To: design team
Subject: kick-off, packing robot arm

Our dealers keep asking for a robot that packs drink cartons into crates. Their customers are dairies and bottlers who now do it by hand. We will build a six-axis arm with a vacuum gripper, 1,500 a year.

What it must do
- Carry 10 kg at the tool flange, gripper included, out to 1.55 m from its vertical axis.
- Turn 180° each way on the floor axis. The three main axes run at 150°/s, the wrist axes at 360, 360 and 450°/s.
- Lift a row of cartons up to 550 mm long. The grip must stand 3 g along the tool's axis.
- Set cartons down within 3 mm at full reach.
- Keep its pose and its load when the power fails.

Where it goes
- Wet, dusty packing halls: IP54.
- Existing pedestals, 850 x 700 mm on top. They have three M16 bolts: one 280 mm ahead of the vertical axis, two 210 mm behind it and 520 mm apart, with 35 mm guide sleeves on the rear pair.
- Tool flange to ISO 9409-1-50-4-M6.
- 400 V drives in a separate cabinet, which is another project. One power cable and one signal cable reach the arm. Plant air is 6 bar.

Dealers
- Their hoists lift 450 kg, and the complete arm must stay below that.
- A dealer's fitter must be able to change any motor on site without dismantling gears, and reach the electronics without lifting the arm off its pedestal.

Cost and means
- Works cost: EUR 13,000 at most, without the cabinet.
- We are heavy-machine builders. We have no gear grinder and no machine for bevel gears.

# The design

**1. The shoulder pays for every kilogram further out**

The hardest load case is the arm stretched level with 10 kg at 1.55 m. Each kilogram at the elbow, 705 mm out, costs axis 2 another 9.81 x 0.705 = 6.9 N·m. So I place motors by their lever.

- *Elbow motor.* At the elbow, its 8.55 kg would cost 59 N·m, before its gears. I put it at the shoulder, where a 150 mm crank and a parallel rod drive the elbow. The price is a range of only -60 to +65°.
- *Wrist motors.* Two of them at the wrist would add 2 x 2.33 x 9.81 x 0.755 = 35 N·m. All three sit behind the elbow and drive through the forearm tube and two shafts inside it. The wrist axes are therefore coupled, and the controller must correct for that.

With axis 3 at -60°, shoulder and wrist centre are 1,450 mm apart. The shoulder stands 100 mm ahead of axis 1, which gives 1,550 mm.

**2. Three equal gear trains without ground teeth**

Bought precision reducers would save assembly work, but three large ones weigh heavily on EUR 13,000. We hob our own spur gears instead, with one set of sizes for axes 1 to 3.

The ratio is 99/17 x 66/18 x 76/14 = 116. A 3,000 rpm motor then gives 155°/s, and its 7 N·m give about 760 N·m at 94% efficiency. Two equal stages would need a 151-tooth wheel on a 14-tooth pinion. At module 3 that is 453 mm across, while the three-stage cheek is 330 mm.

Case-hardening moves the teeth, and we can't grind them. They are hobbed thinner, by 0.07 mm at module 3. Eccentric bushes then shift each pinion shaft by up to 0.15 mm, and all six motors have 0.5 mm of play in their pilots. Bevel pairs are bought lapped.

**3. What each axis needs and gets**

I take the load's centre 350 mm from the tilt axis, which gives 34 N·m.

| Axis | Need, N·m | Rated / peak | Load path |
|---|---|---|---|
| 1 | 1,800 to reach speed in 0.18 s (from an estimated 420 J) | 760 / 1,800 | main bearing, tilted by the peaks of axes 2 and 3, 1.8 + 1.2 = 3.0 kN·m: 2 x 3.0 / 0.228 = 26 kN of 173 kN, before about 3 kN of weight |
| 2 | 776 in the worst pose, estimated | 760 / 1,800 | pinion bearing: about 12 kN of 27 kN |
| 3 | about 200, estimated | 760 / 1,200 | rod pin: 117 MPa; elbow lever: about 140 of 165 MPa, estimated |
| 4 | 34 | 55 / 90 | countershaft's front bearing (608): about 1.25 kN of 1.37 kN, from 90 / 0.060 = 1.5 kN at the teeth |
| 5 | 34 | 50 / 75 | pinion's needles: 2.7 kN of 22 kN |
| 6 | 27 turns a 10 kg row at about 100 rad/s² | 15 / 27 | spindle key: 79 MPa |

The rod pulls hardest at +65°: 1,200 / (0.150 x cos 65°) = 19 kN. It acts 16 mm outside the pin's seat, and 304 N·m on the 30 mm pin with its 11 mm bore gives the 117 MPa. Pin and key are 42CrMo4, which at these sizes yields at 750 MPa or more when quenched and tempered; the pin's fatigue strength is still to be worked out.

**4. Castings in two metals**

At 1,500 a year, patterns for sand casting pay, and cored castings take gear rooms, oil and bearings in one piece. Foot, oil pan, gear housing, lower arm, crank, rod and forearm tube are ductile iron. Elbow housing, gear case, wrist fork and connection box are A356 aluminium, because axis 2 has no torque left for iron there; the shoulder covers are A356 too. The foundry must age these castings to T6, which the elbow housing's lever needs for the rod's pull; the parts list doesn't call for it yet.

**5. A full turn that still has a stop**

A fixed 20 mm pin at 226 mm radius, met by a lug of similar width, would take about 5° off each end of axis 1. The pin therefore tips 20° either way. Polyurethane buffers end axes 2 and 3. The controller limits the wrist, and must end axes 4 and 5 before the vacuum hoses are overbent.

**6. Holding a row of cartons**

Twenty-four 40 mm cups stand zigzag on a box-section bar, which is also the vacuum duct. At -0.6 bar they hold 24 x 42 = 1,008 N, against 300 N for 10 kg at 3 g. The ejectors' valve is open without current, and non-return valves keep the vacuum. Each motor has a spring-applied brake.

**7. Cables and hoses through six axes**

- The harness makes one free turn in the foot and rises through a pipe in axis 1, 1,095 mm from clip to grommet. It climbs inside the lower arm to a box behind the wrist motors.
- A board in the foot reads all six resolvers, so one signal cable is enough.
- The 30 mm air hose is tied to the rod. Two 25 mm vacuum hoses, each 870 mm long, lead to a rotary union under the flange, so axis 6 does not wind them up.

**8. Making**

- Castings: sand-cast, then milled and bored. The two shoulder seats are ground in line, as are the elbow pins' seats.
- Gears: 16MnCr5, turned, hobbed, case-hardened; bores and seats are ground, teeth are not.
- Shafts, bushes and pivot pins: turned, and ground where bearings or seals run.
- Plates, tray, cable bracket: laser-cut sheet steel.
- Bought: motors, bearings, bevel pairs, seals, buffers, valves, ejectors, cups, fittings.

**9. Assembly**

1. Set the eccentric bushes in a dry trial, mark and bond them.
2. Join main bearing, oil pan, fixed wheel and first gear train. Lower the gear housing over them, screw the unit to the foot and fit motor 1.
3. Set lower arm and crank between the cheeks. Add shoulder shafts, wheels, pinion shafts and covers, then motors 2 and 3.
4. Build the upper arm on the bench, hang it on its two pins and connect the rod.
5. Build the wrist apart, shim its bevels and screw it to the forearm.
6. Add gripper and air distributor. Draw in the harness and close lids, bottom cover and connector plate. Fill the oil baths and fit the hoses.

**10. Service**

- Each motor leaves with its pinion through its pilot bore, after its plugs and four screws. The arm is propped first, because each motor takes its axis's brake with it, and oil is drained where needed. The connection box comes off before the wrist motors. Every motor's mesh is set again on refitting.
- Board and battery slide out on a tray, through a hatch behind the connector plate.
- Two 25 mm eyes in the cheeks take the hoist.

**11. Check against the brief**

- Reach 1.55 m: met, 1,550 mm.
- 10 kg at full reach: missed for continuous holding, by about 2% (776 against 760 N·m). Over a cycle the root mean square is an estimated 490 N·m, and long waits go on the brake. It stays open: axis 2 needs a motor with more than 7 N·m, or a lighter upper arm.
- Turn of 180° each way: missed for lasting use. The joint and its stop allow it, but the air hose's loop is too short to last there.
- Speeds: met for each axis on its own. Axes 1 to 3 reach 155°/s and axis 4 exactly 360°/s. Motor 3 also turns with axis 2, so the two axes share its 155°/s when they swing the same way. Axis 5 needs 2,700 rpm and axis 6 3,450 rpm of the 6,000 allowed.
- Row of 550 mm: met, the cups span 638 mm.
- Grip at 3 g: shown only for a 550 mm row that is at least 74 mm wide and has no gaps. Twenty cups land wholly on it and hold 20 x 42 = 840 N against 300 N; check valves shut the others. Cups over a joint between cartons don't seal: the dealers must be asked for carton sizes, and the sealed cups counted.
- Within 3 mm: to be tested. Up to 5 minutes of arc in one main axis is 2.3 mm at full reach, and the wrist adds to it. The play of all six axes must be added up at the cups; beyond 3 mm, the final gears must be bought ground.
- Pose and load without power: to be tested. Brake 2 must hold 776 / 116 = 6.7 N·m, and its order must name that torque; how long the cups hold without air is to be measured.
- IP54: to be tested. Lip seals, gaskets and sealant serve it.
- Pedestal: met. The foot is 754 x 600 mm with its sockets, and the bolts and 35 mm sleeves match.
- Tool flange (four M6 on a 50 mm circle), 400 V, 6 bar air, one power and one signal cable: met.
- Mass 450 kg: to be weighed. The mass budget is 386 kg.
- Motors and electronics on site: met. Pinions of at most 28.5 and 26 mm pass pilot bores of 80 and 40 mm.
- EUR 13,000: not costed. Own spur gears, one train design for three axes and sand castings serve it.

Weak spots that must go before release, all still in the model that follows:
- At the ends of axes 1, 4 and 5 the hoses bend and twist more than is good for a long life, so cycles should stay off those ends. A worn air hose can burst and a torn vacuum hose drops the cartons: the air hose needs a longer loop, to be tested over the full 180° each way, and the angles at which the controller ends axes 4 and 5 are still to be found by trial.
- A full-speed overrun at axis 3's front stop brings the elbow lever to its yield, by estimate. Pin seat and rod bearings are then inspected, and the buffers renewed.
- At axis 3's peak torque the same lever has little to spare. One sharp edge may see 200 MPa, above the yield of 165 MPa, which is to be tested. A break would drop the forearm, so the lever must become thicker and that edge rounder, worked out for lasting use at peak torque and for the overrun, then load-tested. Each kilogram that this adds at the elbow costs axis 2, already short of torque, another 6.9 N·m.
- Axis 4's countershaft bearing is close to its static rating at peak torque, by estimate. Motor 4's limit of 1.8 A must come down, or the bearing must grow.

design.py (build123d, millimetres) builds the pieces and their assembly, and ends with product, the parts list, where each made piece names the folder of its shop programs. Its other words: bodies: what moves as one, the first standing still; joins: how the copies of a body hold; joints: a tree, each at 0 in the pose drawn; loops: pins that close a linkage; couples: gears, screws, belts and cables; order: each copy with the way it comes from, and how far; show: about six seconds of the product at work; stands: false if it is held, hung or bolted down; mounted: what a wall, door or bench holds; bends: pressed aside as the other moves; yearly: how many are made in a year; spec: the ratings, loads, sizes and flows of such a product; drives: what moves each axis; tools: tool points with their payload; harnesses: wires and cables with their ends, holds and runs, cut to length. Part 1 of 5:

FILE: design.py
"""Six-axis packing robot with a parallel rod: 10 kg at 1.55 m, with vacuum gripper.

Each link is drawn in its own frame: x forward, y to the robot's left, z up.
"""
import math
from functools import cache

from build123d import *


def polar(r, angle, about=(0, 0)):
    return about[0] + r * math.cos(math.radians(angle)), about[1] + r * math.sin(math.radians(angle))


def circle_of(count, d, about=(0, 0), first=0):
    return [polar(d / 2, first + 360 * k / count, about) for k in range(count)]


def heading(a, b):
    return math.degrees(math.atan2(b[1] - a[1], b[0] - a[0]))


def apex(a, to_a, b, to_b):
    """The point at these distances from a and b, left of the line from a to b."""
    span = math.dist(a, b)
    return polar(to_a, heading(a, b) + math.degrees(math.acos((to_a**2 + span**2 - to_b**2) / (2 * to_a * span))), a)


def cornered(line):
    """The circles that round the corners (u, v, radius) of an open line; a turn to the right gives a negative radius."""
    circles = []
    for before, (u, v, r), after in zip(line, line[1:], line[2:]):
        turn = (heading((u, v), after) - heading(before, (u, v)) + 180) % 360 - 180
        r = math.copysign(r, turn)
        circles.append((*polar(r / math.cos(math.radians(turn / 2)), heading(before, (u, v)) + turn / 2 + 90, (u, v)), r))
    return circles


def clip_reach(d):
    return d / 2 + 11  # from a P-clip's eye to its screw


def centres(stage):
    return stage[0] * (stage[1] + stage[2]) / 2


# ---------------------------------------------------------------- links and pose
SHOULDER = (100, 615)  # axis 2: ahead of axis 1, above the floor
LOWER_ARM, ELBOW_RISE, FOREARM, HAND, CRANK = 705, 135, 755, 85, 150
LEAN, DIP = 44, 54  # lower arm from upright, forearm below level
TUBE_AXIS, CENTRE = (0, ELBOW_RISE), (0, 0)
PRESS, TIGHT, SNUG, SLIP, LEAD_IN, DRAFT = 0.04, 0.01, 0.02, 0.05, 0.5, 1.5
SHIM, END_FLOAT, RELIEF = 1, 0.3, 0.3  # each shim pack is picked at assembly; the spur shafts float
CUP_THREAD, PIPE_THREAD = 9.73, 20.96  # G1/8 and G1/2, ISO 228
PITCH = {3: 0.5, 4: 0.7, 5: 0.8, 6: 1, 8: 1.25, 10: 1.5, 12: 1.75, 14: 1.5, 20: 1.5, CUP_THREAD: 0.907, PIPE_THREAD: 1.814}  # M14 and M20 are fine threads of ports
CLEAR = {3: 3.4, 4: 4.5, 5: 5.5, 6: 6.6, 8: 9, 10: 11, 12: 13.5}
HEAD = {3: 5.5, 4: 7, 5: 8.5, 6: 10, 8: 13, 10: 16, 12: 18, 16: 24}  # ISO 4762

# ---------------------------------------------------------------- gearing: module, pinion, wheel, profile shift
FIRST, SECOND, FINAL = (1.5, 17, 99, 0), (2.5, 18, 66, 0), (3, 14, 76, 0.3)  # axes 1 to 3: 116 to 1
ROLL_FIRST, ROLL_FINAL = (1, 14, 70, 0.3), (1, 12, 120, 0.4)  # axis 4: 50 to 1
TILT_FIRST, FLANGE_FIRST, WRIST_STAGE = (1, 12, 108, 0.4), (1, 24, 96, 0), (1.5, 32, 32, 0)  # with the bevels, axis 5: 45 to 1, axis 6: 46 to 1
BEVEL, SPINDLE_BEVEL, BEVEL_SHIFT = (1.5, 12, 60, 11), (2, 10, 23, 8.5), 0.3  # the last of each set is the face width
# Each spur tooth is hobbed so much thinner than half a pitch, by its module: room for what the quench moves, since the flanks aren't ground
THINNING, BEVEL_THINNING = {1: 0.04, 1.5: 0.05, 2.5: 0.06, 3: 0.07}, 0.01  # the bevels are lapped
# A train is set from its output backward, each mesh to 0.02 of backlash at its tightest spot; axes 1 to 3 then have 1 to 5 minutes of arc of play round the turn.
# The bearings of each pinion shaft sit in two eccentric bushes, which are turned alike in a dry trial, marked and bonded; last the motor is shifted in its wide pilot bore, and screwed tight.
ECCENTRIC, BUSH_EDGE, MOTOR_FLOAT = 0.15, 0.3, 0.5
BUSH, THROW = {"NJ205": 56, "6004": 46, "608": 25}, {"X": -35, "Y": 0, "Z": 90}  # outside diameter; where the thick side points in mid-range, by the shaft's direction
BIG_KEY, LOW_KEY, SMALL_KEY, TINY_KEY = (8, 7, 18, 4), (8, 5, 16, 3.1), (4, 4, 8, 2.5), (3, 3, 8, 1.8)  # DIN 6885: b, h, l, seat depth
CROWN_KEY, PINION_KEY, SPINDLE_KEY = ((5, 5, long, 3) for long in (14, 18, 25))
BALL = {"608": (8, 22, 7), "6002": (15, 32, 9), "6004": (20, 42, 12), "6005": (25, 47, 12), "3205": (25, 52, 20.6), "4206": (30, 62, 20),
        "61808": (40, 52, 7), "61816": (80, 100, 10), "61818": (90, 115, 13), "61820": (100, 125, 13)}
TAPER = {"32006": (30, 55, 17), "32010": (50, 80, 20), "32920": (100, 140, 25)}
ROLLER = {"NJ205": (25, 52, 15)}  # static rating 27 kN; a final pinion puts 12 kN on it at peak torque
NEEDLE = {"HK1210": (12, 16, 10), "HK1512": (15, 21, 12), "HK2216": (22, 28, 16)}
NEEDLE_PRESS = {"HK1210": 0.02, "HK1512": 0.02, "HK2216": 0.03}  # seats of drawn cups: N6 in steel, R6 in the aluminium wrist fork
BEARING = BALL | TAPER | ROLLER


def journal(size):
    d = BEARING[size][0]
    return d + (TIGHT if d > 10 else TIGHT / 2)  # k5


def housed(size):
    return NEEDLE[size][1] - NEEDLE_PRESS[size] if size in NEEDLE else BEARING[size][1] - TIGHT  # M7 for solid rings


def sliding(size):
    return BEARING[size][1] + TIGHT  # H6: the outer ring goes in by hand


def pressed(d):
    return round(d / 750, 3)  # a hub's interference grows with its bore


# ---------------------------------------------------------------- foot
FOOT_R, FOOT_EDGE, DECK, FOOT_WALL = 230, 112, 138, 13
NOSE, NOSE_TOP, TAIL, TAIL_HALF, LUG_TOP = 313, 122, -410, 185, 28
FRONT_BOLT, REAR_BOLTS = (280, 0), [(-210, 260), (-210, -260)]
SLEW, SLEW_Z, SLEW_TOP = (160, 295, 35), 150, 185  # crossed roller bearing
SLEW_INNER, SLEW_OUTER, HUB_SCREWS = circle_of(12, 184), circle_of(12, 270), circle_of(8, 122, first=22.5)
HATCH, PLATE, PLATE_Z = (270, 84), (312, 116, 3), 66  # opening and connector plate in the tail
PLATE_SCREWS = [(y, PLATE_Z + z) for y in (-146, 0, 146) for z in (-50, 50)]
BELLY_Z, SHEET, BELLY_GAP, LEDGE, GASKET = 12, 3, 4, 12, (7, 2)  # bottom cover, the ledge that it closes on, and its foam seal as squeezed
BELLY_LUGS = ([(polar(194, a), polar(250, a)) for a in (20, 65, 110, 250, 295, 340)] + [((-168, y * 150), (-168, y * 200)) for y in (1, -1)]
              + [((TAIL + 40, y), (TAIL - 10, y)) for y in (-110, -20, 110)])
BELLY_SCREWS = [at for at, _ in BELLY_LUGS]
EARTH_STUD, EARTH_FACE, EARTH_BOSS, EARTH_DEEP, EARTH_LONG = (-350, -140), 80, 18, 12, 30  # it hangs from a bare, milled boss in the tail, and holds nothing else
EARTH_RING, TOOTHED_WASHER, EARTH_NUT = 0.8, (6.4, 11, 0.7), (6, 10, 5.2)  # DIN 6798 A, ISO 4032
BOARD, BOARD_AT, BOARD_HOLES = (100, 140, 1.6), (-305, 75), [(x, y) for x in (-45, 45) for y in (-65, 0, 65)]
BOARD_SOCKETS = [(-32, 23 * k - 57.5) for k in range(6)] + [(38, -44), (38, 50)]  # resolvers, controller, battery
FOOT_CLIP, BATTERY_AT, TRAY_STUDS = (-110, -125), (-215, 110), [(-368, 28), (-368, 72)]
POWER_AT, SIGNAL_AT, EARTH_AT, BUTTONS = (-76, 0), (4, 0), (4, -30), [(36 + 36 * k, z) for z in (16, -16) for k in range(3)]
POWER_SCREWS = [(y, z) for y in (-51.5, 51.5) for z in (-16, 16)]  # size 16 B bulkhead housing
POWER_EARTHS = [(y, 0) for y in (-38, 38)]  # the two screw terminals of its leading earth contact
STOP_X, STOP_PIVOT, STOP_LUG, STOP_SWING, STOP_D, STOP_HINGE = 226, 92, 164, 20, 20, 10
STOP_PLATE, STOP_TONGUE = (50, 112, 10), (36, 70, 40)  # the tongue stands in a pocket of the nose, which takes the blow
STOP_SCREWS = [(STOP_X, -47), (STOP_X, 47)]
STOP_PAD = [(STOP_X, -34, 28), (STOP_X, 34, 28)]
GREASE_PORT = Rot(0, 0, -45) * Pos(161, 0, SLEW_Z + SLEW[2] / 2) * Rot(0, 90, 0)  # in the pan's skirt, over the main bearing's groove

# ---------------------------------------------------------------- gear housing
PAN_LIP, PAN_FLOOR, SPLIT, ROOF = 142, 196, 210, 286
CHEEK_IN, CHEEK_FLOOR, CHEEK_OUT, CHEEK_R, COVER_TOP = 95, 108, 160, 165, 228
CHEEK = [(*SHOULDER, CHEEK_R), (-56, SPLIT + 29, 25), (104, SPLIT + 34, 30)]
HUB_FACE, INNER_SEATS, OUTER_SEATS, MOTOR_FACE = 92, 135, 198, 221  # levels along a main gear train
TRAIN_LIFT = 75  # the train of axis 1 stands upright, with its levels so much higher
MOTOR_1, MOTOR_2 = (-222, 62), (-12, 360)
SLOW_1, SLOW_2 = polar(centres(FINAL), 195), polar(centres(FINAL), -100, SHOULDER)  # second pinion shafts
FAST_1, FAST_2 = (apex(slow, centres(SECOND), motor, centres(FIRST)) for slow, motor in ((SLOW_1, MOTOR_1), (SLOW_2, MOTOR_2)))
MAIN_MOTOR = dict(body=108, long=170, pilot=80, nose=30, pcd=130, flange=12, shaft=24, socket=14, screw=8)
MOTOR_BOX, MOTOR_SEAM, MOTOR_GLAND = [(*CENTRE, 55), (0, -64, 31)], 160, (56, -22, 146)  # connector box on the rear cover
MOTOR_PLUGS, MOTOR_PLUG_WALL = [(141, 14.2, 10), (154, 17.7, 6.1)], -79  # power and resolver socket in it: level, long, wide
MOTOR_LID_SCREWS = [(-34, 34), (34, 34), (-17, -83), (17, -83)]
POD_SCREWS = [polar(100, a, SLOW_1) for a in (225, 262)] + [polar(91, a, FAST_1) for a in (150, 200, 250)] + [polar(69, a, MOTOR_1) for a in (62, 118)]
POD_DOWELS = [polar(99, 243, SLOW_1), (-142, 108)]
RIM_SCREWS = [polar(150, -40 + 36 * k, SHOULDER) for k in range(8)]
COVER_SCREWS = RIM_SCREWS + [polar(91, a, FAST_2) for a in (10, -45, -100)] + [(-53, 450)]
COVER_DOWELS = [polar(150, 86, SHOULDER), polar(91, -72, FAST_2)]
COVER_JACKS, POD_JACKS = [RIM_SCREWS[3], COVER_SCREWS[9]], [POD_SCREWS[1], POD_SCREWS[5]]  # these screw holes are tapped M10, to jack the joint open
WASHER = (8.4, 16, 1.6)  # ISO 7089
PLUG_LONG, PLUG_RING, PLUG_FACE = 12, (14, 18, 1.5), 20  # DIN 908 M14x1.5 on a DIN 7603 ring, and its spot face
OIL_PLUGS, DRAIN = [(polar(112, -15, SHOULDER), 208), ((16, 484), OUTER_SEATS + PLUG_LONG + 1)], (-178, 10)  # the lower plug ends within the wall, beside the slow wheel
LIFT_EYE, ARM_SCREWS, PIPE_SCREWS = (-36, 742), circle_of(8, 78, first=22.5), circle_of(3, 94, first=60)
ARM_DOWEL, HUB_DOWEL = (39, 0), (61, 0)
SADDLE, SADDLE_BUFFERS = (157, 390), [(2, 48)]  # seat of the front buffer of axis 2; it stands on the left, since crank and rod sweep the right
SADDLE_SEAT = Pos(SADDLE[0], 0, SADDLE[1]) * Rot(0, 20, 0)
SHOULDER_BUFFER = (50, 60, 10, 20)  # across, high, its stud and that stud's length
TOE_PAD, TOE_IN = (106, 150, 100, 210), 24  # what meets it inside the arm's left leg: back, front, bottom, top, and its inner face
# The rear stop of axis 2 meets the arm at -101 degrees; an overrun of 160 J squeezes its buffer by 13 mm, with 25 kN
HEEL, HEEL_LEAN, HEEL_Y = (-20, 503), -101, 65
HEEL_SHANK, HEEL_HEAD, HEEL_FLAT, HEEL_BUFFER = 32, 56, 11, (50, 50, 10, 20)  # the buffer: across, high, its stud and that stud's length
HEEL_PAD = (-26, 14, 108, 168)  # what meets it on the arm's left leg: back, front, bottom, top
MAST_SCREWS, MAST_CLIP, MAST_T = [(70, 2), (70, 17)], 385, 4  # cable bracket
HOUSING_FIXTURE, ELBOW_FIXTURE = (-94, 304), [(84, -10), (120, 35)]  # holes that the castings are clamped by, away from their loads
TRUNK_CLIP, ARM_CLIP, BATTERY_CLIP = 24, 19, 27

# ---------------------------------------------------------------- lower arm, crank and rod
ARM_HALF, LEG_IN, FORK_IN, ELBOW = 68, 50, 22, (0, LOWER_ARM)
ARM_SIDE = [(*CENTRE, 82), *cornered([(74, -36), (131, 100, 150), (119, 486, 30), (139, 510, 11), (96, 552, 30), (38, 718)]),
            (*ELBOW, 40), *cornered([(-32, 681), (-8, 650, 30), (-14, 540, 300), (-10, 130, 70), (-68, 46)])]
ARM_INSIDE = [(12, 130, 12), (108, 130, 12), (90, 500, 20), (41, 640, 12), (11, 640, 10), (8, 530, 12)]
LUG_IN, LUG_BOSS, LUG_POCKETS = 45, 21, ([(*ELBOW, 31)], [(30, 640, 20), (5, 700, 22)])  # the elbow lugs are cored out from inside, round the bosses of their threads
NOSE_AT, NOSE_SLOPE, ARM_BUFFERS = (113, 544), 66, [(0, y) for y in (-51, -17, 17, 51)]  # the flat under the barrel meets these buffers squarely, 4 degrees before the castings would
ELBOW_BUFFER, NOSE_HALF, NOSE_THREAD = (30, 30, 8, 10), ARM_HALF - 1, 23  # their seat runs across the arm, and is tapped through
NOSE_SEAT = Pos(NOSE_AT[0], 0, NOSE_AT[1]) * Rot(0, NOSE_SLOPE, 0)
ROD_BUFFER, ROD_BUFFER_SEAT, ROD_BUFFER_SIZE = (-30, 565), 9, (50, 40, 10, 12)  # the rod's eye meets this one at the other end of axis 3
ROD_PAD, ROD_CUP, ROD_CUP_WALL, ROD_CUP_FLOOR = (-16.5, 0, 555, 591), 62, 9, 12  # it stands in a cored cup in the arm's back, with room to bulge
ROD_Y, ROD_EYE, ROD_HALF, PIN_D, PIN_LONG = -30, 42, 14.5, 30, 50
ROD_CLIP = BALL["4206"][2] / 2
ROD_FLUTE, ROD_WEB = [(-23, 225, 6), (-20, 290, 12), (-20, LOWER_ARM - 290, 12), (-23, LOWER_ARM - 225, 6), (-21, LOWER_ARM - 290, 12), (-21, 290, 12)], 6  # it ends short of the necks
ROD_HOLES = [(-20, 280), (-20, LOWER_ARM - 280)]  # for the fixture
ARM_CLIPS = [(45, 110), (32, 610)]  # harness clips between the legs and in the elbow fork

# ---------------------------------------------------------------- upper arm
EAR_IN, EAR_OUT, EAR_R, LEVER_OUT = 71, 106, 46, 123
EAR_FACES = {1: EAR_OUT, -1: LEVER_OUT}
EAR = [(*CENTRE, EAR_R), (75, 12, 62), (188, 72, 10), (70, 72, 10), (24, 78, -30)]
# The right ear and the rod's lever are one beam that runs up the gear room's wall; the rod pulls with 19 kN at most
LEVER_EAR = [(-CRANK, 0, 34), (-6, -3, 56), (66, 10, 62), (188, 72, 10), (84, 116, 14), (57, 118, 12), (32.5, 62, -11), (-12, -3, 56)]
LEVER_POCKET = [(80, -6, 24), (122, 38, 12)]
ELBOW_PLUGS = [((64, 192), -82), ((238, ELBOW_RISE), -72)]  # oil filler and drain on the right side: spot, level
CASE_BACK, CASE_WALL, CASE_SPLIT, CASE_FLOOR, BARREL_END = 12, 27, 42, 86, 275
MOTOR_4 = (0, ELBOW_RISE + 35)
MOTOR_5, MOTOR_6 = (polar(centres(TILT_FIRST), a, TUBE_AXIS) for a in (-30, 210))
COUNTER = apex(MOTOR_4, centres(ROLL_FIRST), TUBE_AXIS, centres(ROLL_FINAL))  # countershaft of axis 4
WRIST_MOTOR = dict(body=68, long=155, pilot=40, nose=3, pcd=86, flange=8, shaft=18, socket=12, screw=5)
MOTOR_SOCKETS = [(-6, 10.3, 7.3), (6, 17.7, 6.1)]  # power and resolver: off the axis, long, wide
WRIST_MOTORS = ((MOTOR_4, 45), (MOTOR_5, 0), (MOTOR_6, 0))  # place and clocking
CASE_SCREWS, CASE_DOWELS = [(-80, 156), (80, 156), (0, 231), (0, 62)], [(-72, 180), (45, 64)]
BOX_FRONT, BOX_BACK, LID_BACK = CASE_BACK - WRIST_MOTOR["long"], -188, -201
BOX_GLAND, BOX_LEG, VALVE_GLAND, BOX_EARTH = (34, 14), (40, -2), (-37, 147), (0, 112)
BOX_SCREWS = [p for at, turn in WRIST_MOTORS for p in circle_of(2, 50, at, turn)]
LID_SCREWS = [(0, 199), (-79, 92), (79, 92), (40, -30)]
BRACKET_X, BRACKET_HALF, BRACKET_TOP, BRACKET_BAR = 198, 76, 300, (35, 6)
BRACKET_SCREWS = [(BRACKET_X, 102), (BRACKET_X, 136)]
TUBE_FLANGE, TUBE_END, TUBE_NECK = 580, 595, 36
TUBE_SEAL, SHAFT_SEAL = (26, 42, 7), (12, 16, 3)  # behind the shafts' bearings at both ends, they keep the oil of elbow and wrist out of the forearm
TUBE_SEALS, SHAFT_SEALS = (CASE_FLOOR + 15.5, TUBE_END - 19.5), (68.5, 598.5)  # levels of their backs
ROLL_SCREWS, FORK_SCREWS, FORK_DOWELS = circle_of(6, 66), [(y, z) for y in (-52, 52) for z in (-37, 37)], [(0, -44), (0, 44)]

# ---------------------------------------------------------------- wrist
FORK_BASE, FORK_R, FORK_HALF, SLOT_HALF, TILT_HALF, TRUNNION_END = TUBE_END - FOREARM, 65, 70, 32, 30, 49
SIDE_SHAFTS = [(centres(WRIST_STAGE), 0), (-centres(WRIST_STAGE), 0)]
WRIST_COVER_SCREWS, TRUNNION_PILOT, TRUNNION_PCD = circle_of(6, 110, first=30), 24, 31
TRUNNION_SCREWS, TRUNNION_DOWELS, CROWN_JACKS = (circle_of(count, TRUNNION_PCD, first=first) for count, first in ((4, 45), (2, 0), (2, 90)))
CROWN_FACE, CROWN_BACK, CROWN_HUB, COVER_SEAT = 55, 64, 70, 80  # levels along the tilt axis
PINION_NEEDLES, PINION_BEARING, PINION_WHEEL, PINION_END = 50, 114, 129, 152  # levels behind the wrist's centre
PINION_CLIP = PINION_BEARING + BALL["6002"][2]
SPINDLE_FACE, SPINDLE_BEARING, SPINDLE_THREAD = 11, 43, (6, 15)  # levels along the tool's axis, and the thread in its tail
SPINDLE_CLIP = SPINDLE_BEARING + BALL["3205"][2]
FORK_PLUG, FORK_PLUG_FACE = (-114, 0), 45  # oil filler and drain, sunk in the fork's two pockets
OIL_WAYS, OIL_WAY, OIL_WAY_END = [(y, z) for y, _ in SIDE_SHAFTS for z in (-22.5, 22.5)], 8, -38  # from the spur gears' room to those of the crown wheels
CIRCLIPS = {32: (33.7, 1.2), 52: (55, 2), 62: (65, 2)}  # DIN 472: groove, thickness
GROOVE_WIDE = {1.2: 1.3, 2: 2.15}  # DIN 472, H13, by the circlip's thickness
TOOL_SCREWS, TOOL_DOWEL = circle_of(4, 50, first=45), (25, 0)  # ISO 9409-1-50-4-M6

# ---------------------------------------------------------------- gripper and its air
STEM, BAR, BAR_LONG, BAR_PORT = 75, (60, 50, 5), 660, 22
BAR_BED = 0.25  # room for sealant round each end plug
STEM_SCREWS, STEM_FOOT, STEM_SINK = [(x, y) for x in (-18, 18) for y in (-54, 54)], (128, 64, 8), (10.5, 62)  # the foot: long, wide, thick
# The stem is the rotor of a rotary union. Its collar stands still with the tilt housing, so axis 6 turns without winding the hoses up
ROTOR, UNION_D, UNION_PLAY, UNION_LEVEL, UNION_HALF, CROSS_HOLE = 63, 100, 0.2, 43, 21, 12
UNION_GALLERY, UNION_GROOVE, UNION_RINGS, FACE_GROOVE = (71, 22), (68.3, 3.6), (-16, 16), (27, 34, 1.9)  # across and wide; the face groove: inside, outside, deep
HOSE_SPREAD, HOSE_LEAN, YOKE_PIPE, YOKE_THREAD = 250, 15, (21.3, 200), 16  # two pipes on the collar hold the hoses' ends wide of the wrist
STAY_FACE, STAY_TOP, STAY_TOE, STAY_WIDE, STAY_SCREWS = 32, -43, 48, 24, [(0, -37), (0, -26)]  # the collar's torque stay, by levels under the flange's face
STAY_TOE_SCREWS, SUNK_HEAD = [(43, -6), (43, 6)], 8.96  # ISO 10642 M4
# At the switch's -0.6 bar the cups hold 1000 N, and 450 N sideways under the payload, which pulls 300 N at 3 g and 106 N in the fastest swing
CUP_D, CUP_COUNT, CUP_ROW, CUP_STEP = 40, 24, 17, 26
CUPS = [(CUP_ROW * (-1) ** k, CUP_STEP * (k - (CUP_COUNT - 1) / 2)) for k in range(CUP_COUNT)]
# The distributor is a cluster of G1/2 fittings: three tees stand on the bracket, the outer two under vacuum and the middle one under pressure
PORT_REACH, PORT_DEEP, PORT_COLLAR, FITTING_D, FITTING_BORE = 24, 11, 27, 23, 14  # a fitting's ends: from its middle, their thread, and across
STUD_REACH, STUD_LONG, STUD_IN = 26, 12, 10  # a male end; it is set in sealant, and stops at any angle
FITTING_STEP = PORT_REACH + STUD_REACH - STUD_IN
TEE_Y, TEE_Z, TEE_HOLE = 46, BRACKET_TOP + PORT_REACH, 21.5
TEES = [(BRACKET_X, y) for y in (TEE_Y, 0, -TEE_Y)]
EJECTORS, VALVE, RESERVOIR = [(TEE_Y, TEE_Z), (-TEE_Y, TEE_Z)], (0, TEE_Z), (0, TEE_Z + FITTING_STEP)
INLET = Pos(BRACKET_X, FITTING_STEP, RESERVOIR[1]) * Rot(0, -60, 0)
VALVE_BODY, VALVE_NECK = (28, 20, 30, 56), 2  # wide, above and below its stem, long
REDUCER_LONG, REDUCER_HEAD = 14, 6
AIR_HOSE, VACUUM_HOSE, FERRULE_END, TAIL_BORE = 30, 25, 24, 12

# ---------------------------------------------------------------- zero marks
# Drilled points (axis, spot, level, outward) that face each other across a joint when its axis stands at zero; the turn counters are set by them
MARK = (3, 0.5)
ZERO_MARKS = {"Foot": [("Z", (0, -170), DECK - 4, 1)], "Oil pan": [("Y", (0, PAN_LIP + 7), -160.4, -1)],
              "Gear housing": [("Z", (SHOULDER[0], -CHEEK_FLOOR - 3), SHOULDER[1] + CHEEK_R - 1.3, 1)],
              "Lower arm": [("Y", (0, CHEEK_R + 8), -ARM_HALF, -1), ("Y", (40, LOWER_ARM - 62), -ARM_HALF, -1)],
              "Elbow housing": [("Y", (40, -34), 3 - LEVER_OUT, -1), ("Y", (BARREL_END - 22, ELBOW_RISE), -74.5, -1)],
              "Forearm tube": [("Y", (BARREL_END + 9, 0), -53.8, -1)], "Wrist fork": [("X", (-SLOT_HALF - 6, 0), FORK_R + 1, 1)],
              "Tilt housing": [("Y", (0, 70), -TILT_HALF, -1)], "Tool flange": [("Y", (0, HAND - 5), -31.5, -1)]}


# ================================================================ features
# A feature lies along "X", "Y" or "Z"; its spots are (y, z), (x, z) or (x, y), and it runs from level a to level b.
def point(axis, spot, level):
    u, v = spot
    return Vector({"X": (level, u, v), "Y": (u, level, v), "Z": (u, v, level)}[axis])


def facing(axis, spot, level, way=1):
    return Plane(point(axis, spot, level), x_dir=point(axis, (1, 0), 0), z_dir=point(axis, CENTRE, way))


def belt(circles):
    """The face inside a belt laid anticlockwise round circles (u, v, radius); one of negative radius presses it in."""
    ways = [heading(p, q) - math.degrees(math.acos((p[2] - q[2]) / math.dist(p[:2], q[:2]))) for p, q in zip(circles, circles[1:] + circles[:1])]
    edges = []
    for p, q, on, off in zip(circles, circles[1:] + circles[:1], ways[-1:] + ways, ways):
        wrap = (off - on) % 360 - 360 * (p[2] < 0)
        edges.append(Edge.make_three_point_arc(*(polar(p[2], on + wrap * k / 2, p) for k in range(3))))
        edges.append(Edge.make_line(polar(p[2], off, p), polar(q[2], off, q)))
    return Face(Wire(edges))


def oblong(u0, u1, v0, v1, r):
    return [(u0 + r, v0 + r, r), (u1 - r, v0 + r, r), (u1 - r, v1 - r, r), (u0 + r, v1 - r, r)]


def square(at, side, r):
    return oblong(at[0] - side / 2, at[0] + side / 2, at[1] - side / 2, at[1] + side / 2, r)


def pad(axis, circles, a, b, draft=DRAFT, edge=0, mode=Mode.ADD):
    """A drafted extrusion of a belt's outline, with its far edge rounded."""
    plane = facing(axis, CENTRE, a, b - a)
    if plane.y_dir.dot(point(axis, (0, 1), 0)) < 0:
        circles = [(u, -v, r) for u, v, r in reversed(circles)]
    outline = belt(circles) if len(circles) > 1 else Face(Wire.make_circle(circles[0][2], Plane(circles[0][:2] + (0,))))
    solid = Solid.extrude_taper(outline, (0, 0, abs(b - a)), draft) if draft else Solid.extrude(outline, (0, 0, abs(b - a)))
    if edge:
        solid = solid.fillet(edge, solid.faces().sort_by(Axis.Z)[-1].edges())
    add(plane * solid, mode=mode)


def boss(axis, spots, d, a, b, mode=Mode.ADD):
    add([Solid.make_cylinder(d / 2, abs(b - a), facing(axis, spot, a, b - a)) for spot in spots], mode=mode)


def bore(axis, spots, d, a, b, lead=0):
    """A hole, with a lead-in chamfer at its mouth if it is a seat."""
    boss(axis, spots, d, a, b, Mode.SUBTRACT)
    if lead:
        add([Solid.make_cone(d / 2 + lead, d / 2, lead, facing(axis, spot, a, b - a)) for spot in spots], mode=Mode.SUBTRACT)


def seat(axis, spots, d, a, b):
    bore(axis, spots, d, a, b, LEAD_IN)


def tapped(axis, spots, d, a, b):
    """A blind thread; the tap drill goes three pitches further."""
    bore(axis, spots, d, a, b)
    bore(axis, spots, d - PITCH[d], a, b + math.copysign(3 * PITCH[d], b - a))


def passage(axis, spot, d, a, b):
    """A drilled air way that ends in the drill's point."""
    spun([(0, 0), (d / 2, 0), (d / 2, abs(b - a)), (0, abs(b - a) + 0.3 * d)], facing(axis, spot, a, b - a), Mode.SUBTRACT)


def bush_seat(axis, at, size, a, b):
    seat(axis, [polar(ECCENTRIC, THROW[axis], at)], BUSH[size], a, b)


def oil_port(axis, at, level, inside):
    bore(axis, [at], PLUG_FACE, level, level + math.copysign(8, level - inside))
    bore(axis, [at], PLUG_RING[0], level, inside)


def clip_groove(d, face):
    """The groove (diameter, from, to) of a circlip that lies on a bearing's face; it begins under the bearing's rounded corner."""
    across, thick = CIRCLIPS[d]
    flank_level = face + thick + SLIP
    return across, flank_level - GROOVE_WIDE[thick], flank_level


def zero_marks(piece):
    for axis, spot, level, out in ZERO_MARKS[piece]:
        passage(axis, spot, MARK[0], level + out, level - out * MARK[1])


def block(x0, x1, y0, y1, z0, z1, mode=Mode.ADD):
    add(Solid.make_box(abs(x1 - x0), abs(y1 - y0), abs(z1 - z0), Plane((min(x0, x1), min(y0, y1), min(z0, z1)))), mode=mode)


def spun(profile, plane=Plane.XY, mode=Mode.ADD):
    """Revolves corners (radius, level) about the plane's normal; a third number rounds that corner."""
    with BuildSketch(Plane.XZ) as section:
        Polygon(*[p[:2] for p in profile], align=None)
        for r, z, size in (p for p in profile if len(p) == 3):
            fillet(section.vertices().sort_by_distance((r, z, 0))[0], size)
    add(plane * Solid.revolve(section.sketch.face(), 360, Axis.Z), mode=mode)


def stepped(start, outside, inside=(), lead=LEAD_IN):
    """The profile of a turned piece from its steps (diameter, to level), with a lead-in at each end.
    A third number gives a step that a bearing, hub or seal goes over a lead-in of its own, so deep and twice as long."""
    def side(steps, way):
        line = []
        for before, (d, to, *own), after in zip([None] + steps, steps, steps[1:] + [None]):
            for z, beside, along in ((before[1] if before else start, before, 1), (to, after, -1)):
                if not beside:
                    deep = long = lead if d else 0
                else:
                    deep = own[0] if own and way * (beside[0] - d) > 2 * own[0] else 0
                    long = 2 * deep
                line += [(d / 2 + way * deep, z), (d / 2, z + along * long)][::along] if deep else [(d / 2, z)]
        return line
    return side(outside, -1) + side(inside or [(0, outside[-1][1])], 1)[::-1]


def flank(module, count, shift, backlash):
    """Radius and half angle of an involute tooth, from root to tip; 20 degrees pressure angle."""
    pitch, lean = module * count / 2, math.radians(20)
    base, root, tip = pitch * math.cos(lean), pitch - module * (1.25 - shift), pitch + module * (1 + shift)
    half = (module * (math.pi / 2 + 2 * shift * math.tan(lean)) - backlash) / (2 * pitch) + math.tan(lean) - lean
    start = max(base, root)
    radii = [root] * (root < base - 0.05) + [start + (tip - start) * share for share in (0, 0.15, 0.4, 0.7, 1)]
    return [(r, math.degrees(half - math.tan(math.acos(min(base / r, 1))) + math.acos(min(base / r, 1)))) for r in radii]


def pinion(stage):
    return stage[0], stage[1], stage[3], THINNING[stage[0]]  # module, teeth, shift, backlash


def wheel(stage):
    return stage[0], stage[2], -stage[3], THINNING[stage[0]]


def tip(gear):
    return gear[0] * (gear[1] + 2 + 2 * gear[2])


def toothed_span(profile, gear):
    levels = [p[1] for p in profile if p[0] > tip(gear) / 2 - LEAD_IN - 0.01]
    return min(levels), max(levels)


def toothed(profile, gear):
    """Hub and web from the profile, and the rim with its teeth round them; a tooth stands on +x."""
    side, step, (a, b) = flank(*gear), 360 / gear[1], toothed_span(profile, gear)
    root, edges = side[0][0], []
    for k in range(gear[1]):
        rise, fall = ([polar(r, step * k + way * h) for r, h in side] for way in (-1, 1))
        for line in (rise, fall):
            edges += [Edge.make_three_point_arc(*line[-5:-2]), Edge.make_three_point_arc(*line[-3:]), *(Edge.make_line(p, q) for p, q in zip(line[:-5], line[1:]))]
        edges += [Edge.make_line(rise[-1], fall[-1]), Edge.make_line(fall[0], polar(root, step * (k + 1) - side[0][1]))]
    inside = sum(sorted(p[0] for p in profile if p[0] < root)[-1:] + [root]) / 2 - 0.05
    spun([(min(r, inside), z) if a <= z <= b else (r, z) for r, z in profile])
    add(Pos(0, 0, a) * Solid.extrude(Face(Wire(edges), [Wire.make_circle(inside - 0.05)]), (0, 0, b - a)))


def groove(d, a, b):
    spun([(d / 2, a), (d, a), (d, b), (d / 2, b)], mode=Mode.SUBTRACT)


def keyway_top(key, d):
    return d / 2 + key[1] - key[3] + 0.3


def keyway(key, d, a, b):
    block(0, keyway_top(key, d), -key[0] / 2, key[0] / 2, a, b, Mode.SUBTRACT)


def keyseat(key, d, level):
    with BuildSketch(Plane.YZ.offset(d / 2 - key[3])) as slot:
        with Locations((0, level)):
            SlotOverall(key[2], key[0], rotation=90)
    extrude(slot.sketch, key[1], mode=Mode.SUBTRACT)


# ================================================================ castings: outer body, cored room, then the machining
@cache
def foot_body():
    with BuildPart() as body:
        spun([(0, 0), (FOOT_R, 0), (FOOT_R - 8, FOOT_EDGE, 30), (160, DECK, 20), (108, DECK), (106, SLEW_Z), (0, SLEW_Z)])
        boss("Z", [CENTRE], SLEW[0] - SLIP, SLEW_Z, SLEW_TOP - 2)  # spigot
        with BuildSketch() as sole:
            add(belt([(60, -130, 80), (NOSE - 48, 0, 48), (60, 130, 80)]))
        with BuildSketch(Plane.XY.offset(NOSE_TOP)) as crown:
            add(belt([(60, -70, 60), (STOP_X - 16, 0, 54), (60, 70, 60)]))
        nose = loft(mode=Mode.PRIVATE).solid()
        add(nose.fillet(8, nose.faces().sort_by(Axis.Z)[-1].edges()))
        pad("X", [(-TAIL_HALF + 4, -4, 4), (TAIL_HALF - 4, -4, 4), (TAIL_HALF - 34, DECK - 26, 22), (-TAIL_HALF + 34, DECK - 26, 22)], TAIL, -90, 0)
        pad("Z", STOP_PAD, NOSE_TOP - 60, NOSE_TOP, 2)
        block(TAIL, 0, -TAIL_HALF, TAIL_HALF, -10, 0, Mode.SUBTRACT)
        pad("Z", [(*REAR_BOLTS[0], 40), (*REAR_BOLTS[1], 40), (-70, -190, 40), (-70, 190, 40)], 0, LUG_TOP, 3, 4)
    return body.part


def belly_outline(inset):
    """The foot's opening, so far inside its wall."""
    with BuildSketch() as outline:
        Circle(FOOT_R - FOOT_WALL - inset)
        add(belt(oblong(TAIL + 18 + inset, -90, FOOT_WALL + inset - TAIL_HALF, TAIL_HALF - FOOT_WALL - inset, 30 - inset)))
    return outline.sketch


@cache
def foot_room():
    ledge = Pos(0, 0, BELLY_Z + GASKET[1]) * (belly_outline(-5) - belly_outline(LEDGE))
    with BuildPart() as room:
        spun([(0, -5), (FOOT_R - FOOT_WALL, -5), (FOOT_R - 8 - FOOT_WALL, FOOT_EDGE - 9, 20), (156, DECK - 14, 10), (50, DECK - 14, 10), (36, SLEW_Z + 10), (36, SLEW_TOP + 5), (0, SLEW_TOP + 5)])
        pad("Z", oblong(TAIL + 18, -110, FOOT_WALL - TAIL_HALF, TAIL_HALF - FOOT_WALL, 30), -5, DECK - 17, 5, 10)
        pad("X", oblong(-HATCH[0] / 2, HATCH[0] / 2, PLATE_Z - HATCH[1] / 2, PLATE_Z + HATCH[1] / 2, 10), TAIL - 5, TAIL + 45, 0)
        for at, root in BELLY_LUGS:
            pad("Z", [(*at, 10), (*root, 14)], BELLY_Z + GASKET[1], BELLY_Z + 11, mode=Mode.SUBTRACT)
            pad("Z", [(*at, 8)], BELLY_Z + 4, BELLY_Z, 10, mode=Mode.SUBTRACT)
        extrude(ledge, 8, mode=Mode.SUBTRACT)
        pad("Z", [(*EARTH_STUD, 11), (EARTH_STUD[0], -TAIL_HALF, 8)], DECK, EARTH_FACE + 5, mode=Mode.SUBTRACT)
        bore("Z", [EARTH_STUD], EARTH_BOSS, EARTH_FACE, EARTH_FACE + 6)
        pad("Z", oblong(STOP_X - 30, STOP_X + 30, -56, 56, 12), DECK, NOSE_TOP - STOP_TONGUE[2] - 14, mode=Mode.SUBTRACT)
    return room.part


def stop_tongue(at=CENTRE, grow=0):
    x, y = (size / 2 + grow for size in STOP_TONGUE[:2])
    return oblong(at[0] - x, at[0] + x, at[1] - y, at[1] + y, 10)


STOP_POCKET, STOP_FLOOR = stop_tongue((STOP_X, 0), 2 * SLIP), NOSE_TOP - STOP_TONGUE[2] - 6


@cache
def make_foot():
    with BuildPart() as foot:
        add(foot_body())
        add(foot_room(), mode=Mode.SUBTRACT)
        bore("Z", [FRONT_BOLT, *REAR_BOLTS], 18.5, 0, NOSE_TOP)  # M16 floor bolts
        bore("Z", [FRONT_BOLT], 36, NOSE_TOP, LUG_TOP + 12)
        seat("Z", REAR_BOLTS, 35, 0, 8)  # H8 for guide sleeves
        bore("Z", SLEW_INNER, CLEAR[10], SLEW_Z, FOOT_EDGE)
        bore("Z", SLEW_INNER, 18, FOOT_EDGE, SLEW_Z - 20)
        seat("Z", [CENTRE], 90, SLEW_TOP - 2, SLEW_TOP - 8)
        bore("Z", HUB_SCREWS, CLEAR[12], SLEW_TOP, FOOT_EDGE)
        bore("Z", HUB_SCREWS, 20, FOOT_EDGE, SLEW_Z - 16)
        tapped("Z", STOP_SCREWS, 8, NOSE_TOP, NOSE_TOP - 18)
        pad("Z", STOP_POCKET, NOSE_TOP, STOP_FLOOR, 0, mode=Mode.SUBTRACT)
        bore("Z", [HUB_DOWEL], 10, SLEW_TOP, FOOT_EDGE)
        bore("Z", BELLY_SCREWS, 6, BELLY_Z, BELLY_Z + 11)
        tapped("Z", [EARTH_STUD], 6, EARTH_FACE, EARTH_FACE + EARTH_DEEP + 2)
        tapped("X", PLATE_SCREWS, 6, TAIL, TAIL + 11)
        zero_marks("Foot")
    return foot.part


def pod_outline(grow=0):
    return [(*MOTOR_1, 82 + grow), (*FAST_1, 103 + grow), (*SLOW_1, 112 + grow), (-60, 70, 70 + grow)]


@cache
def oil_pan_body():
    with BuildPart() as body:
        pad("Z", [(*CENTRE, 162)], SPLIT, PAN_LIP, edge=3)
        pad("Z", pod_outline(), SPLIT, PAN_FLOOR, 5, 3)
        pad("Z", [(*FAST_1, 36), (*SLOW_1, 40), (*DRAIN, 22)], PAN_FLOOR + 2, SLEW_TOP, 10, 3)
        pad("Z", oblong(-STOP_X - 28, -STOP_X + 28, -12, 12, 6), PAN_FLOOR + 2, STOP_LUG, 3)  # meets the stop pin
    return body.part


@cache
def oil_pan_room():
    with BuildPart() as room:
        spun([(0, PAN_LIP - 5), (144, PAN_LIP - 5), (144, SLEW_TOP - 3), (120, SLEW_TOP - 3), (118, SLEW_TOP + 3), (83, SLEW_TOP + 3), (83, SPLIT + 8), (0, SPLIT + 8)])
    return room.part


SHORT_SLEW = [at for at in SLEW_OUTER if math.dist(at, SLOW_1) < 90]  # these lie under the gears, and end in the pan
LONG_SLEW = [at for at in SLEW_OUTER if at not in SHORT_SLEW]


@cache
def make_oil_pan():
    with BuildPart() as pan:
        add(oil_pan_body())
        add(oil_pan_room(), mode=Mode.SUBTRACT)
        seat("Z", [CENTRE], SLEW[1] + SLIP, PAN_LIP, SLEW_TOP)
        seat("Z", [CENTRE], 180, SPLIT, SPLIT - 15)  # lip seal
        shaft_seats("Z", SLOW_1, FAST_1, SPLIT, -1)
        bore("Z", LONG_SLEW, CLEAR[10], SLEW_TOP, SPLIT)
        tapped("Z", SHORT_SLEW, 10, SLEW_TOP, SLEW_TOP + 14)
        bore("Z", POD_SCREWS, CLEAR[8], PAN_FLOOR, SPLIT)
        bore("Z", POD_SCREWS, 15, PAN_FLOOR, PAN_FLOOR + 1)
        bore("Z", POD_DOWELS, 8, SPLIT, SPLIT - 8)
        bore("Z", [DRAIN], 14, SLEW_TOP, SPLIT)
        bore("Z", POD_JACKS, 10, PAN_FLOOR, SPLIT)
        with Locations(GREASE_PORT):
            bore("Z", [CENTRE], 6, 1, -15)
        zero_marks("Oil pan")
    return pan.part


def gear_rooms(axis, slow, fast, motor, a, b):
    for at, d in ((slow, tip(wheel(SECOND)) + 8), (fast, tip(wheel(FIRST)) + 8.5), (motor, 88)):
        boss(axis, [at], d, a, b)


@cache
def gear_housing_body():
    top = MOTOR_FACE + TRAIN_LIFT
    with BuildPart() as body:
        pad("Z", [(*CENTRE, 157)], SPLIT, ROOF, edge=8)
        pad("Z", pod_outline(), SPLIT, ROOF - 2, 3, 10)
        pad("Z", square(MOTOR_1, 120, 16), ROOF - 20, top)
        for at, r in ((SLOW_1, 38), (FAST_1, 31)):
            pad("Z", [(*at, r)], ROOF - 4, top - 1, 8, 3)
        pad("Z", [(*CENTRE, 58), (66, 4, 32)], ROOF - 4, top, 8)
        for side in (1, -1):
            pad("Y", CHEEK, side * CHEEK_OUT, side * CHEEK_IN, edge=12)
            pad("Y", [(*LIFT_EYE, 25), (-36, 615, 25), (95, 750, 25)], side * (CHEEK_OUT - 2), side * (CHEEK_OUT - 22), edge=4)
        pad("Y", [(134, 268, 9), (SADDLE[0] + 20, SADDLE[1] - 4, 8), (SADDLE[0] - 14, SADDLE[1] + 8, 8), (SADDLE[0] - 17, SADDLE[1] - 12, 8), (SADDLE[0] - 38, SADDLE[1] - 43, -22)], -CHEEK_IN - 13, CHEEK_IN + 13, 0)
        pad("Y", [(*HOUSING_FIXTURE, 12), (HOUSING_FIXTURE[0], ROOF - 6, 15)], -76, -62, 0)
        with Locations(SADDLE_SEAT):
            Box(70, 2 * CHEEK_IN - 20, 30, align=(Align.CENTER, Align.CENTER, Align.MIN), mode=Mode.SUBTRACT)
    return body.part


@cache
def gear_housing_room():  # three linked oil compartments
    with BuildPart() as room:
        boss("Z", [CENTRE], tip(wheel(FINAL)) + 10, SPLIT - 8, OUTER_SEATS + TRAIN_LIFT)
        gear_rooms("Z", SLOW_1, FAST_1, MOTOR_1, SPLIT - 8, OUTER_SEATS + TRAIN_LIFT)
        for side in (1, -1):
            boss("Y", [SHOULDER], 276, side * CHEEK_FLOOR, side * (CHEEK_OUT + 8))
            gear_rooms("Y", SLOW_2, FAST_2, MOTOR_2, side * CHEEK_FLOOR, side * (CHEEK_OUT + 8))
            for at, r in ((SHOULDER, 84), (SLOW_2, 38), (FAST_2, 33)):
                pad("Y", [(*at, r)], side * CHEEK_FLOOR, side * INNER_SEATS, 5, mode=Mode.SUBTRACT)
            boss("Y", [SHOULDER], 108, side * (CHEEK_IN - 5), side * CHEEK_OUT)
            pad("X", sorted([(side * 104, 258, 11), (side * 122, 318, 11)]), 22, 52, 0)
        pad("Y", [(*HEEL, HEEL_SHANK + 2)], CHEEK_FLOOR - 1, CHEEK_OUT + 9, mode=Mode.SUBTRACT)
    return room.part


def shaft_seats(axis, slow, fast, level, way, play=0):
    """Seats for one bearing of each pinion shaft with its bush, relieved behind the inner ring."""
    for at, size, deeper, relief in ((slow, "NJ205", 0, 44), (fast, "6004", play, 35)):
        bush_seat(axis, at, size, level, level + way * (BEARING[size][2] + deeper))
        bore(axis, [at], relief, level, level + way * (BEARING[size][2] + 1))


@cache
def make_gear_housing():
    top = MOTOR_FACE + TRAIN_LIFT
    with BuildPart() as housing:
        add(gear_housing_body())
        add(gear_housing_room(), mode=Mode.SUBTRACT)
        shaft_seats("Z", SLOW_1, FAST_1, OUTER_SEATS + TRAIN_LIFT, 1, END_FLOAT)
        tapped("Z", LONG_SLEW, 10, SPLIT, SPLIT + 24)
        tapped("Z", POD_SCREWS, 8, SPLIT, SPLIT + 16)
        bore("Z", POD_DOWELS, 8, SPLIT, ROOF)
        seat("Z", [MOTOR_1], MAIN_MOTOR["pilot"] + MOTOR_FLOAT, top, ROOF - 20)
        seat("Z", [CENTRE], 76, top, ROOF - 20)
        tapped("Z", circle_of(4, MAIN_MOTOR["pcd"], MOTOR_1, 45), 8, top, top - 15)
        tapped("Z", PIPE_SCREWS + MAST_SCREWS, 6, top, top - 12)
        for side in (1, -1):
            seat("Y", [SHOULDER], housed("32920"), side * INNER_SEATS, side * (INNER_SEATS - TAPER["32920"][2]))
            bore("Y", [SHOULDER], 120, side * INNER_SEATS, side * (CHEEK_IN + 2))  # lip seal
            shaft_seats("Y", SLOW_2, FAST_2, side * INNER_SEATS, -side)
            tapped("Y", COVER_SCREWS, 8, side * CHEEK_OUT, side * (CHEEK_OUT - 18))
            bore("Y", COVER_DOWELS, 8, side * CHEEK_OUT, side * (CHEEK_OUT - 10))
            bore("Y", [LIFT_EYE], 25, side * CHEEK_OUT, side * (CHEEK_OUT - 24))
        bore("Y", [HOUSING_FIXTURE], CLEAR[6], -CHEEK_IN, CHEEK_IN)
        with Locations(SADDLE_SEAT):
            tapped("Z", SADDLE_BUFFERS, SHOULDER_BUFFER[2], 0, -SHOULDER_BUFFER[3] - 2)
        bore("Y", [HEEL], HEEL_SHANK, CHEEK_OUT, CHEEK_IN)
        zero_marks("Gear housing")
    return housing.part

@cache
def shoulder_cover_body():
    corners = square(MOTOR_2, 124, 18)
    with BuildPart() as body:
        spun([(0, CHEEK_OUT), (CHEEK_R, CHEEK_OUT), (CHEEK_R - 2, 194, 22), (92, COVER_TOP - 4), (88, COVER_TOP), (0, COVER_TOP)], facing("Y", SHOULDER, 0))
        pad("Y", [(SHOULDER[0], SHOULDER[1] - 4, CHEEK_R - 3), corners[3], corners[0], (*FAST_2, 104)], CHEEK_OUT, 185, 3, 4)
        pad("Y", [(SHOULDER[0] - 6, SHOULDER[1] - 45, 148), (*MOTOR_2, 58), (*FAST_2, 42), (*SLOW_2, 110)], 180, 209, 12, 9)
        pad("Y", square(MOTOR_2, 120, 18), 180, MOTOR_FACE, 2)
        pad("Y", [(SHOULDER[0] - 14, SHOULDER[1] - 60, 52), (*FAST_2, 32)], 200, MOTOR_FACE - 1, 10, 6)
        pad("Y", [(*OIL_PLUGS[1][0], 19)], 200, OIL_PLUGS[1][1] + 1.5, 10, 2)
    return body.part


@cache
def shoulder_cover_room():
    with BuildPart() as room:
        spun([(0, CHEEK_OUT - 8), (138, CHEEK_OUT - 8), (136, 193, 10), (58, 216, 4), (53, OUTER_SEATS), (0, OUTER_SEATS)], facing("Y", SHOULDER, 0))
        for at, d, level in ((SLOW_2, 178, OUTER_SEATS), (FAST_2, 160, 176), (FAST_2, 60, OUTER_SEATS), (MOTOR_2, 72, MOTOR_FACE + 8)):
            boss("Y", [at], d, CHEEK_OUT - 8, level)
    return room.part


@cache
def make_left_shoulder_cover():
    with BuildPart() as cover:
        add(shoulder_cover_body())
        add(shoulder_cover_room(), mode=Mode.SUBTRACT)
        seat("Y", [SHOULDER], housed("32010"), OUTER_SEATS, OUTER_SEATS + TAPER["32010"][2])
        bore("Y", [SHOULDER], 72, OUTER_SEATS, OUTER_SEATS + TAPER["32010"][2] + 2)  # room for a puller behind the cup
        shaft_seats("Y", SLOW_2, FAST_2, OUTER_SEATS, 1, END_FLOAT)
        seat("Y", [MOTOR_2], MAIN_MOTOR["pilot"] + MOTOR_FLOAT, MOTOR_FACE, CHEEK_OUT)
        tapped("Y", circle_of(4, MAIN_MOTOR["pcd"], MOTOR_2, 45), 8, MOTOR_FACE, MOTOR_FACE - 15)
        bore("Y", COVER_SCREWS, CLEAR[8], CHEEK_OUT, COVER_TOP)
        bore("Y", COVER_JACKS, 10, CHEEK_OUT, COVER_TOP)
        bore("Y", COVER_SCREWS, 20, COVER_TOP, CHEEK_OUT + 20)
        bore("Y", COVER_DOWELS, 8, CHEEK_OUT, CHEEK_OUT + 11)
        for at, level in OIL_PLUGS:
            bore("Y", [at], 24, COVER_TOP, level)
            bore("Y", [at], 14, level, 185)
    return cover.part


@cache
def make_right_shoulder_cover():
    with BuildPart() as cover:
        mirror(make_left_shoulder_cover(), Plane.XZ)
    return cover.part


@cache
def lower_arm_body():
    with BuildPart() as body:
        for side in (1, -1):
            pad("Y", ARM_SIDE, 0, side * ARM_HALF, 1, 8)
            pad("Y", [*((*polar(ELBOW_BUFFER[0] / 2, turn - NOSE_SLOPE, polar(3, -90 - NOSE_SLOPE, NOSE_AT)), 3) for turn in (0, 180)), (85, 562, 3), (105, 525, 3)], 0, side * NOSE_HALF, 1)
            pad("Y", oblong(*ROD_PAD, 4), 0, side * 46, 1)
            pad("Y", oblong(-22, 0, 440, 505, 7), 0, side * (ARM_HALF - 8), 1, 4)
        pad("Y", [(*CENTRE, 64)], ARM_HALF - 2, HUB_FACE, 8)
        pad("Y", oblong(*HEEL_PAD[:2], 45, HEEL_PAD[3], 4), HEEL_Y - HEEL_BUFFER[0] / 2 - 1, HEEL_Y + HEEL_BUFFER[0] / 2, 1)
    return body.part


@cache
def lower_arm_room():
    with BuildPart() as room:
        for side in (1, -1):
            pad("Y", ARM_INSIDE, 0, side * (ARM_HALF - 10), 0, 6)
            for pocket in LUG_POCKETS:
                pad("Y", pocket, 0, side * LUG_IN, 0, 4)
        pad("Y", [(*ELBOW, LUG_BOSS)], -LUG_IN, LUG_IN, 0, mode=Mode.SUBTRACT)
        pad("Y", [(ARM_CLIPS[1][0] + ahead, ARM_CLIPS[1][1], 13) for ahead in (10, 45)], -ARM_HALF, -FORK_IN + 1, 0, mode=Mode.SUBTRACT)
        pad("X", [(y, ROD_BUFFER[1], ROD_CUP / 2 + ROD_CUP_WALL) for y in (ROD_BUFFER[0], -ARM_HALF)], ROD_PAD[0], ROD_BUFFER_SEAT + ROD_CUP_FLOOR, edge=6, mode=Mode.SUBTRACT)
        pad("X", [(*ROD_BUFFER, ROD_CUP / 2)], ROD_PAD[0] - 1, ROD_BUFFER_SEAT, edge=4)
        pad("X", oblong(-LEG_IN, LEG_IN, -140, 205, 44), -100, 150, 0)  # between the legs
        pad("Y", oblong(HEEL_PAD[0] - 10, *HEEL_PAD[1:3], HEEL_PAD[3] + 10, 6), LEG_IN, HEEL_Y - HEEL_BUFFER[0] / 2, mode=Mode.SUBTRACT)
        pad("Y", oblong(*TOE_PAD, 6), ARM_HALF, TOE_IN, mode=Mode.SUBTRACT)
        pad("X", oblong(-FORK_IN, FORK_IN, LOWER_ARM - 125, LOWER_ARM + 70, 20), -60, 110, 0)  # cable way at the elbow
    return room.part


@cache
def make_lower_arm():
    with BuildPart() as arm:
        add(lower_arm_body())
        add(lower_arm_room(), mode=Mode.SUBTRACT)
        seat("Y", [CENTRE], 50, HUB_FACE, LEG_IN)
        tapped("Y", ARM_SCREWS, 12, HUB_FACE, HUB_FACE - 26)
        bore("Y", [ARM_DOWEL], 10, HUB_FACE, LEG_IN)
        seat("Y", [CENTRE], BALL["61820"][1] + SNUG, -ARM_HALF, BALL["61820"][2] + 1 - ARM_HALF)  # the ring floats: arm and crank are each located by their shaft
        bore("Y", [CENTRE], 118, -ARM_HALF, -LEG_IN)
        for side in (1, -1):
            seat("Y", [ELBOW], PIN_D, side * ARM_HALF, side * (44 - SHIM))
        bore("Y", [ELBOW], 10, -ARM_HALF, ARM_HALF)
        with Locations(NOSE_SEAT):
            bore("Z", ARM_BUFFERS, ELBOW_BUFFER[2], 0, -NOSE_THREAD)
        bore("X", [ROD_BUFFER], ROD_BUFFER_SIZE[2], ROD_BUFFER_SEAT, ROD_BUFFER_SEAT + ROD_CUP_FLOOR)
        zero_marks("Lower arm")
        for (x, z), side in zip(ARM_CLIPS, (1, -1)):
            bore("Y", [(x + clip_reach(ARM_CLIP), z)], CLEAR[6], ARM_HALF, -ARM_HALF)
            bore("Y", [(x + clip_reach(ARM_CLIP), z)], 11, side * ARM_HALF, side * (ARM_HALF - 7))
    return arm.part


@cache
def crank_body():
    with BuildPart() as body:
        pad("Y", [(*CENTRE, 62), (-CRANK, 0, 30)], -HUB_FACE, -ARM_HALF - 3, 3, 3)
        pad("Y", [(-CRANK, 0, 26)], -ARM_HALF - 5, ROD_Y - 18, 3, 3)
        boss("Y", [(-CRANK, 0)], 40, ROD_Y - 20, ROD_Y - 16)
        boss("Y", [CENTRE], 106, -ARM_HALF - 5, -ARM_HALF)
        boss("Y", [CENTRE], journal("61820"), -ARM_HALF, -LEG_IN - 3)
    return body.part


@cache
def make_crank():
    with BuildPart() as crank:
        add(crank_body())
        seat("Y", [CENTRE], 50, -HUB_FACE, -LEG_IN)
        tapped("Y", ARM_SCREWS, 12, -HUB_FACE, 26 - HUB_FACE)
        bore("Y", [ARM_DOWEL, (-CRANK, 0)], 10, -HUB_FACE, ROD_Y)
        seat("Y", [(-CRANK, 0)], PIN_D, ROD_Y - 16, ROD_Y + 9 - PIN_LONG)  # deeper than the pin, whose head clamps the bearing
    return crank.part


@cache
def parallel_rod_body():
    half = [(0, 0, ROD_EYE - 1), (112, 160, -122), (-197, 290, 200)]
    side = half + [(x, LOWER_ARM - z, r) for x, z, r in reversed(half)] + [(155, LOWER_ARM - 140, 200), (155, 140, 200)]
    with BuildPart() as body:
        for way in (1, -1):
            pad("Y", side, 0, way * ROD_HALF, 3, 4)
            pad("Y", ROD_FLUTE, way * ROD_HALF, way * ROD_WEB, 10, 3, Mode.SUBTRACT)
            for at in (CENTRE, ELBOW):
                pad("Y", [(*at, ROD_EYE)], 0, way * 15, 3, 2)
    return body.part
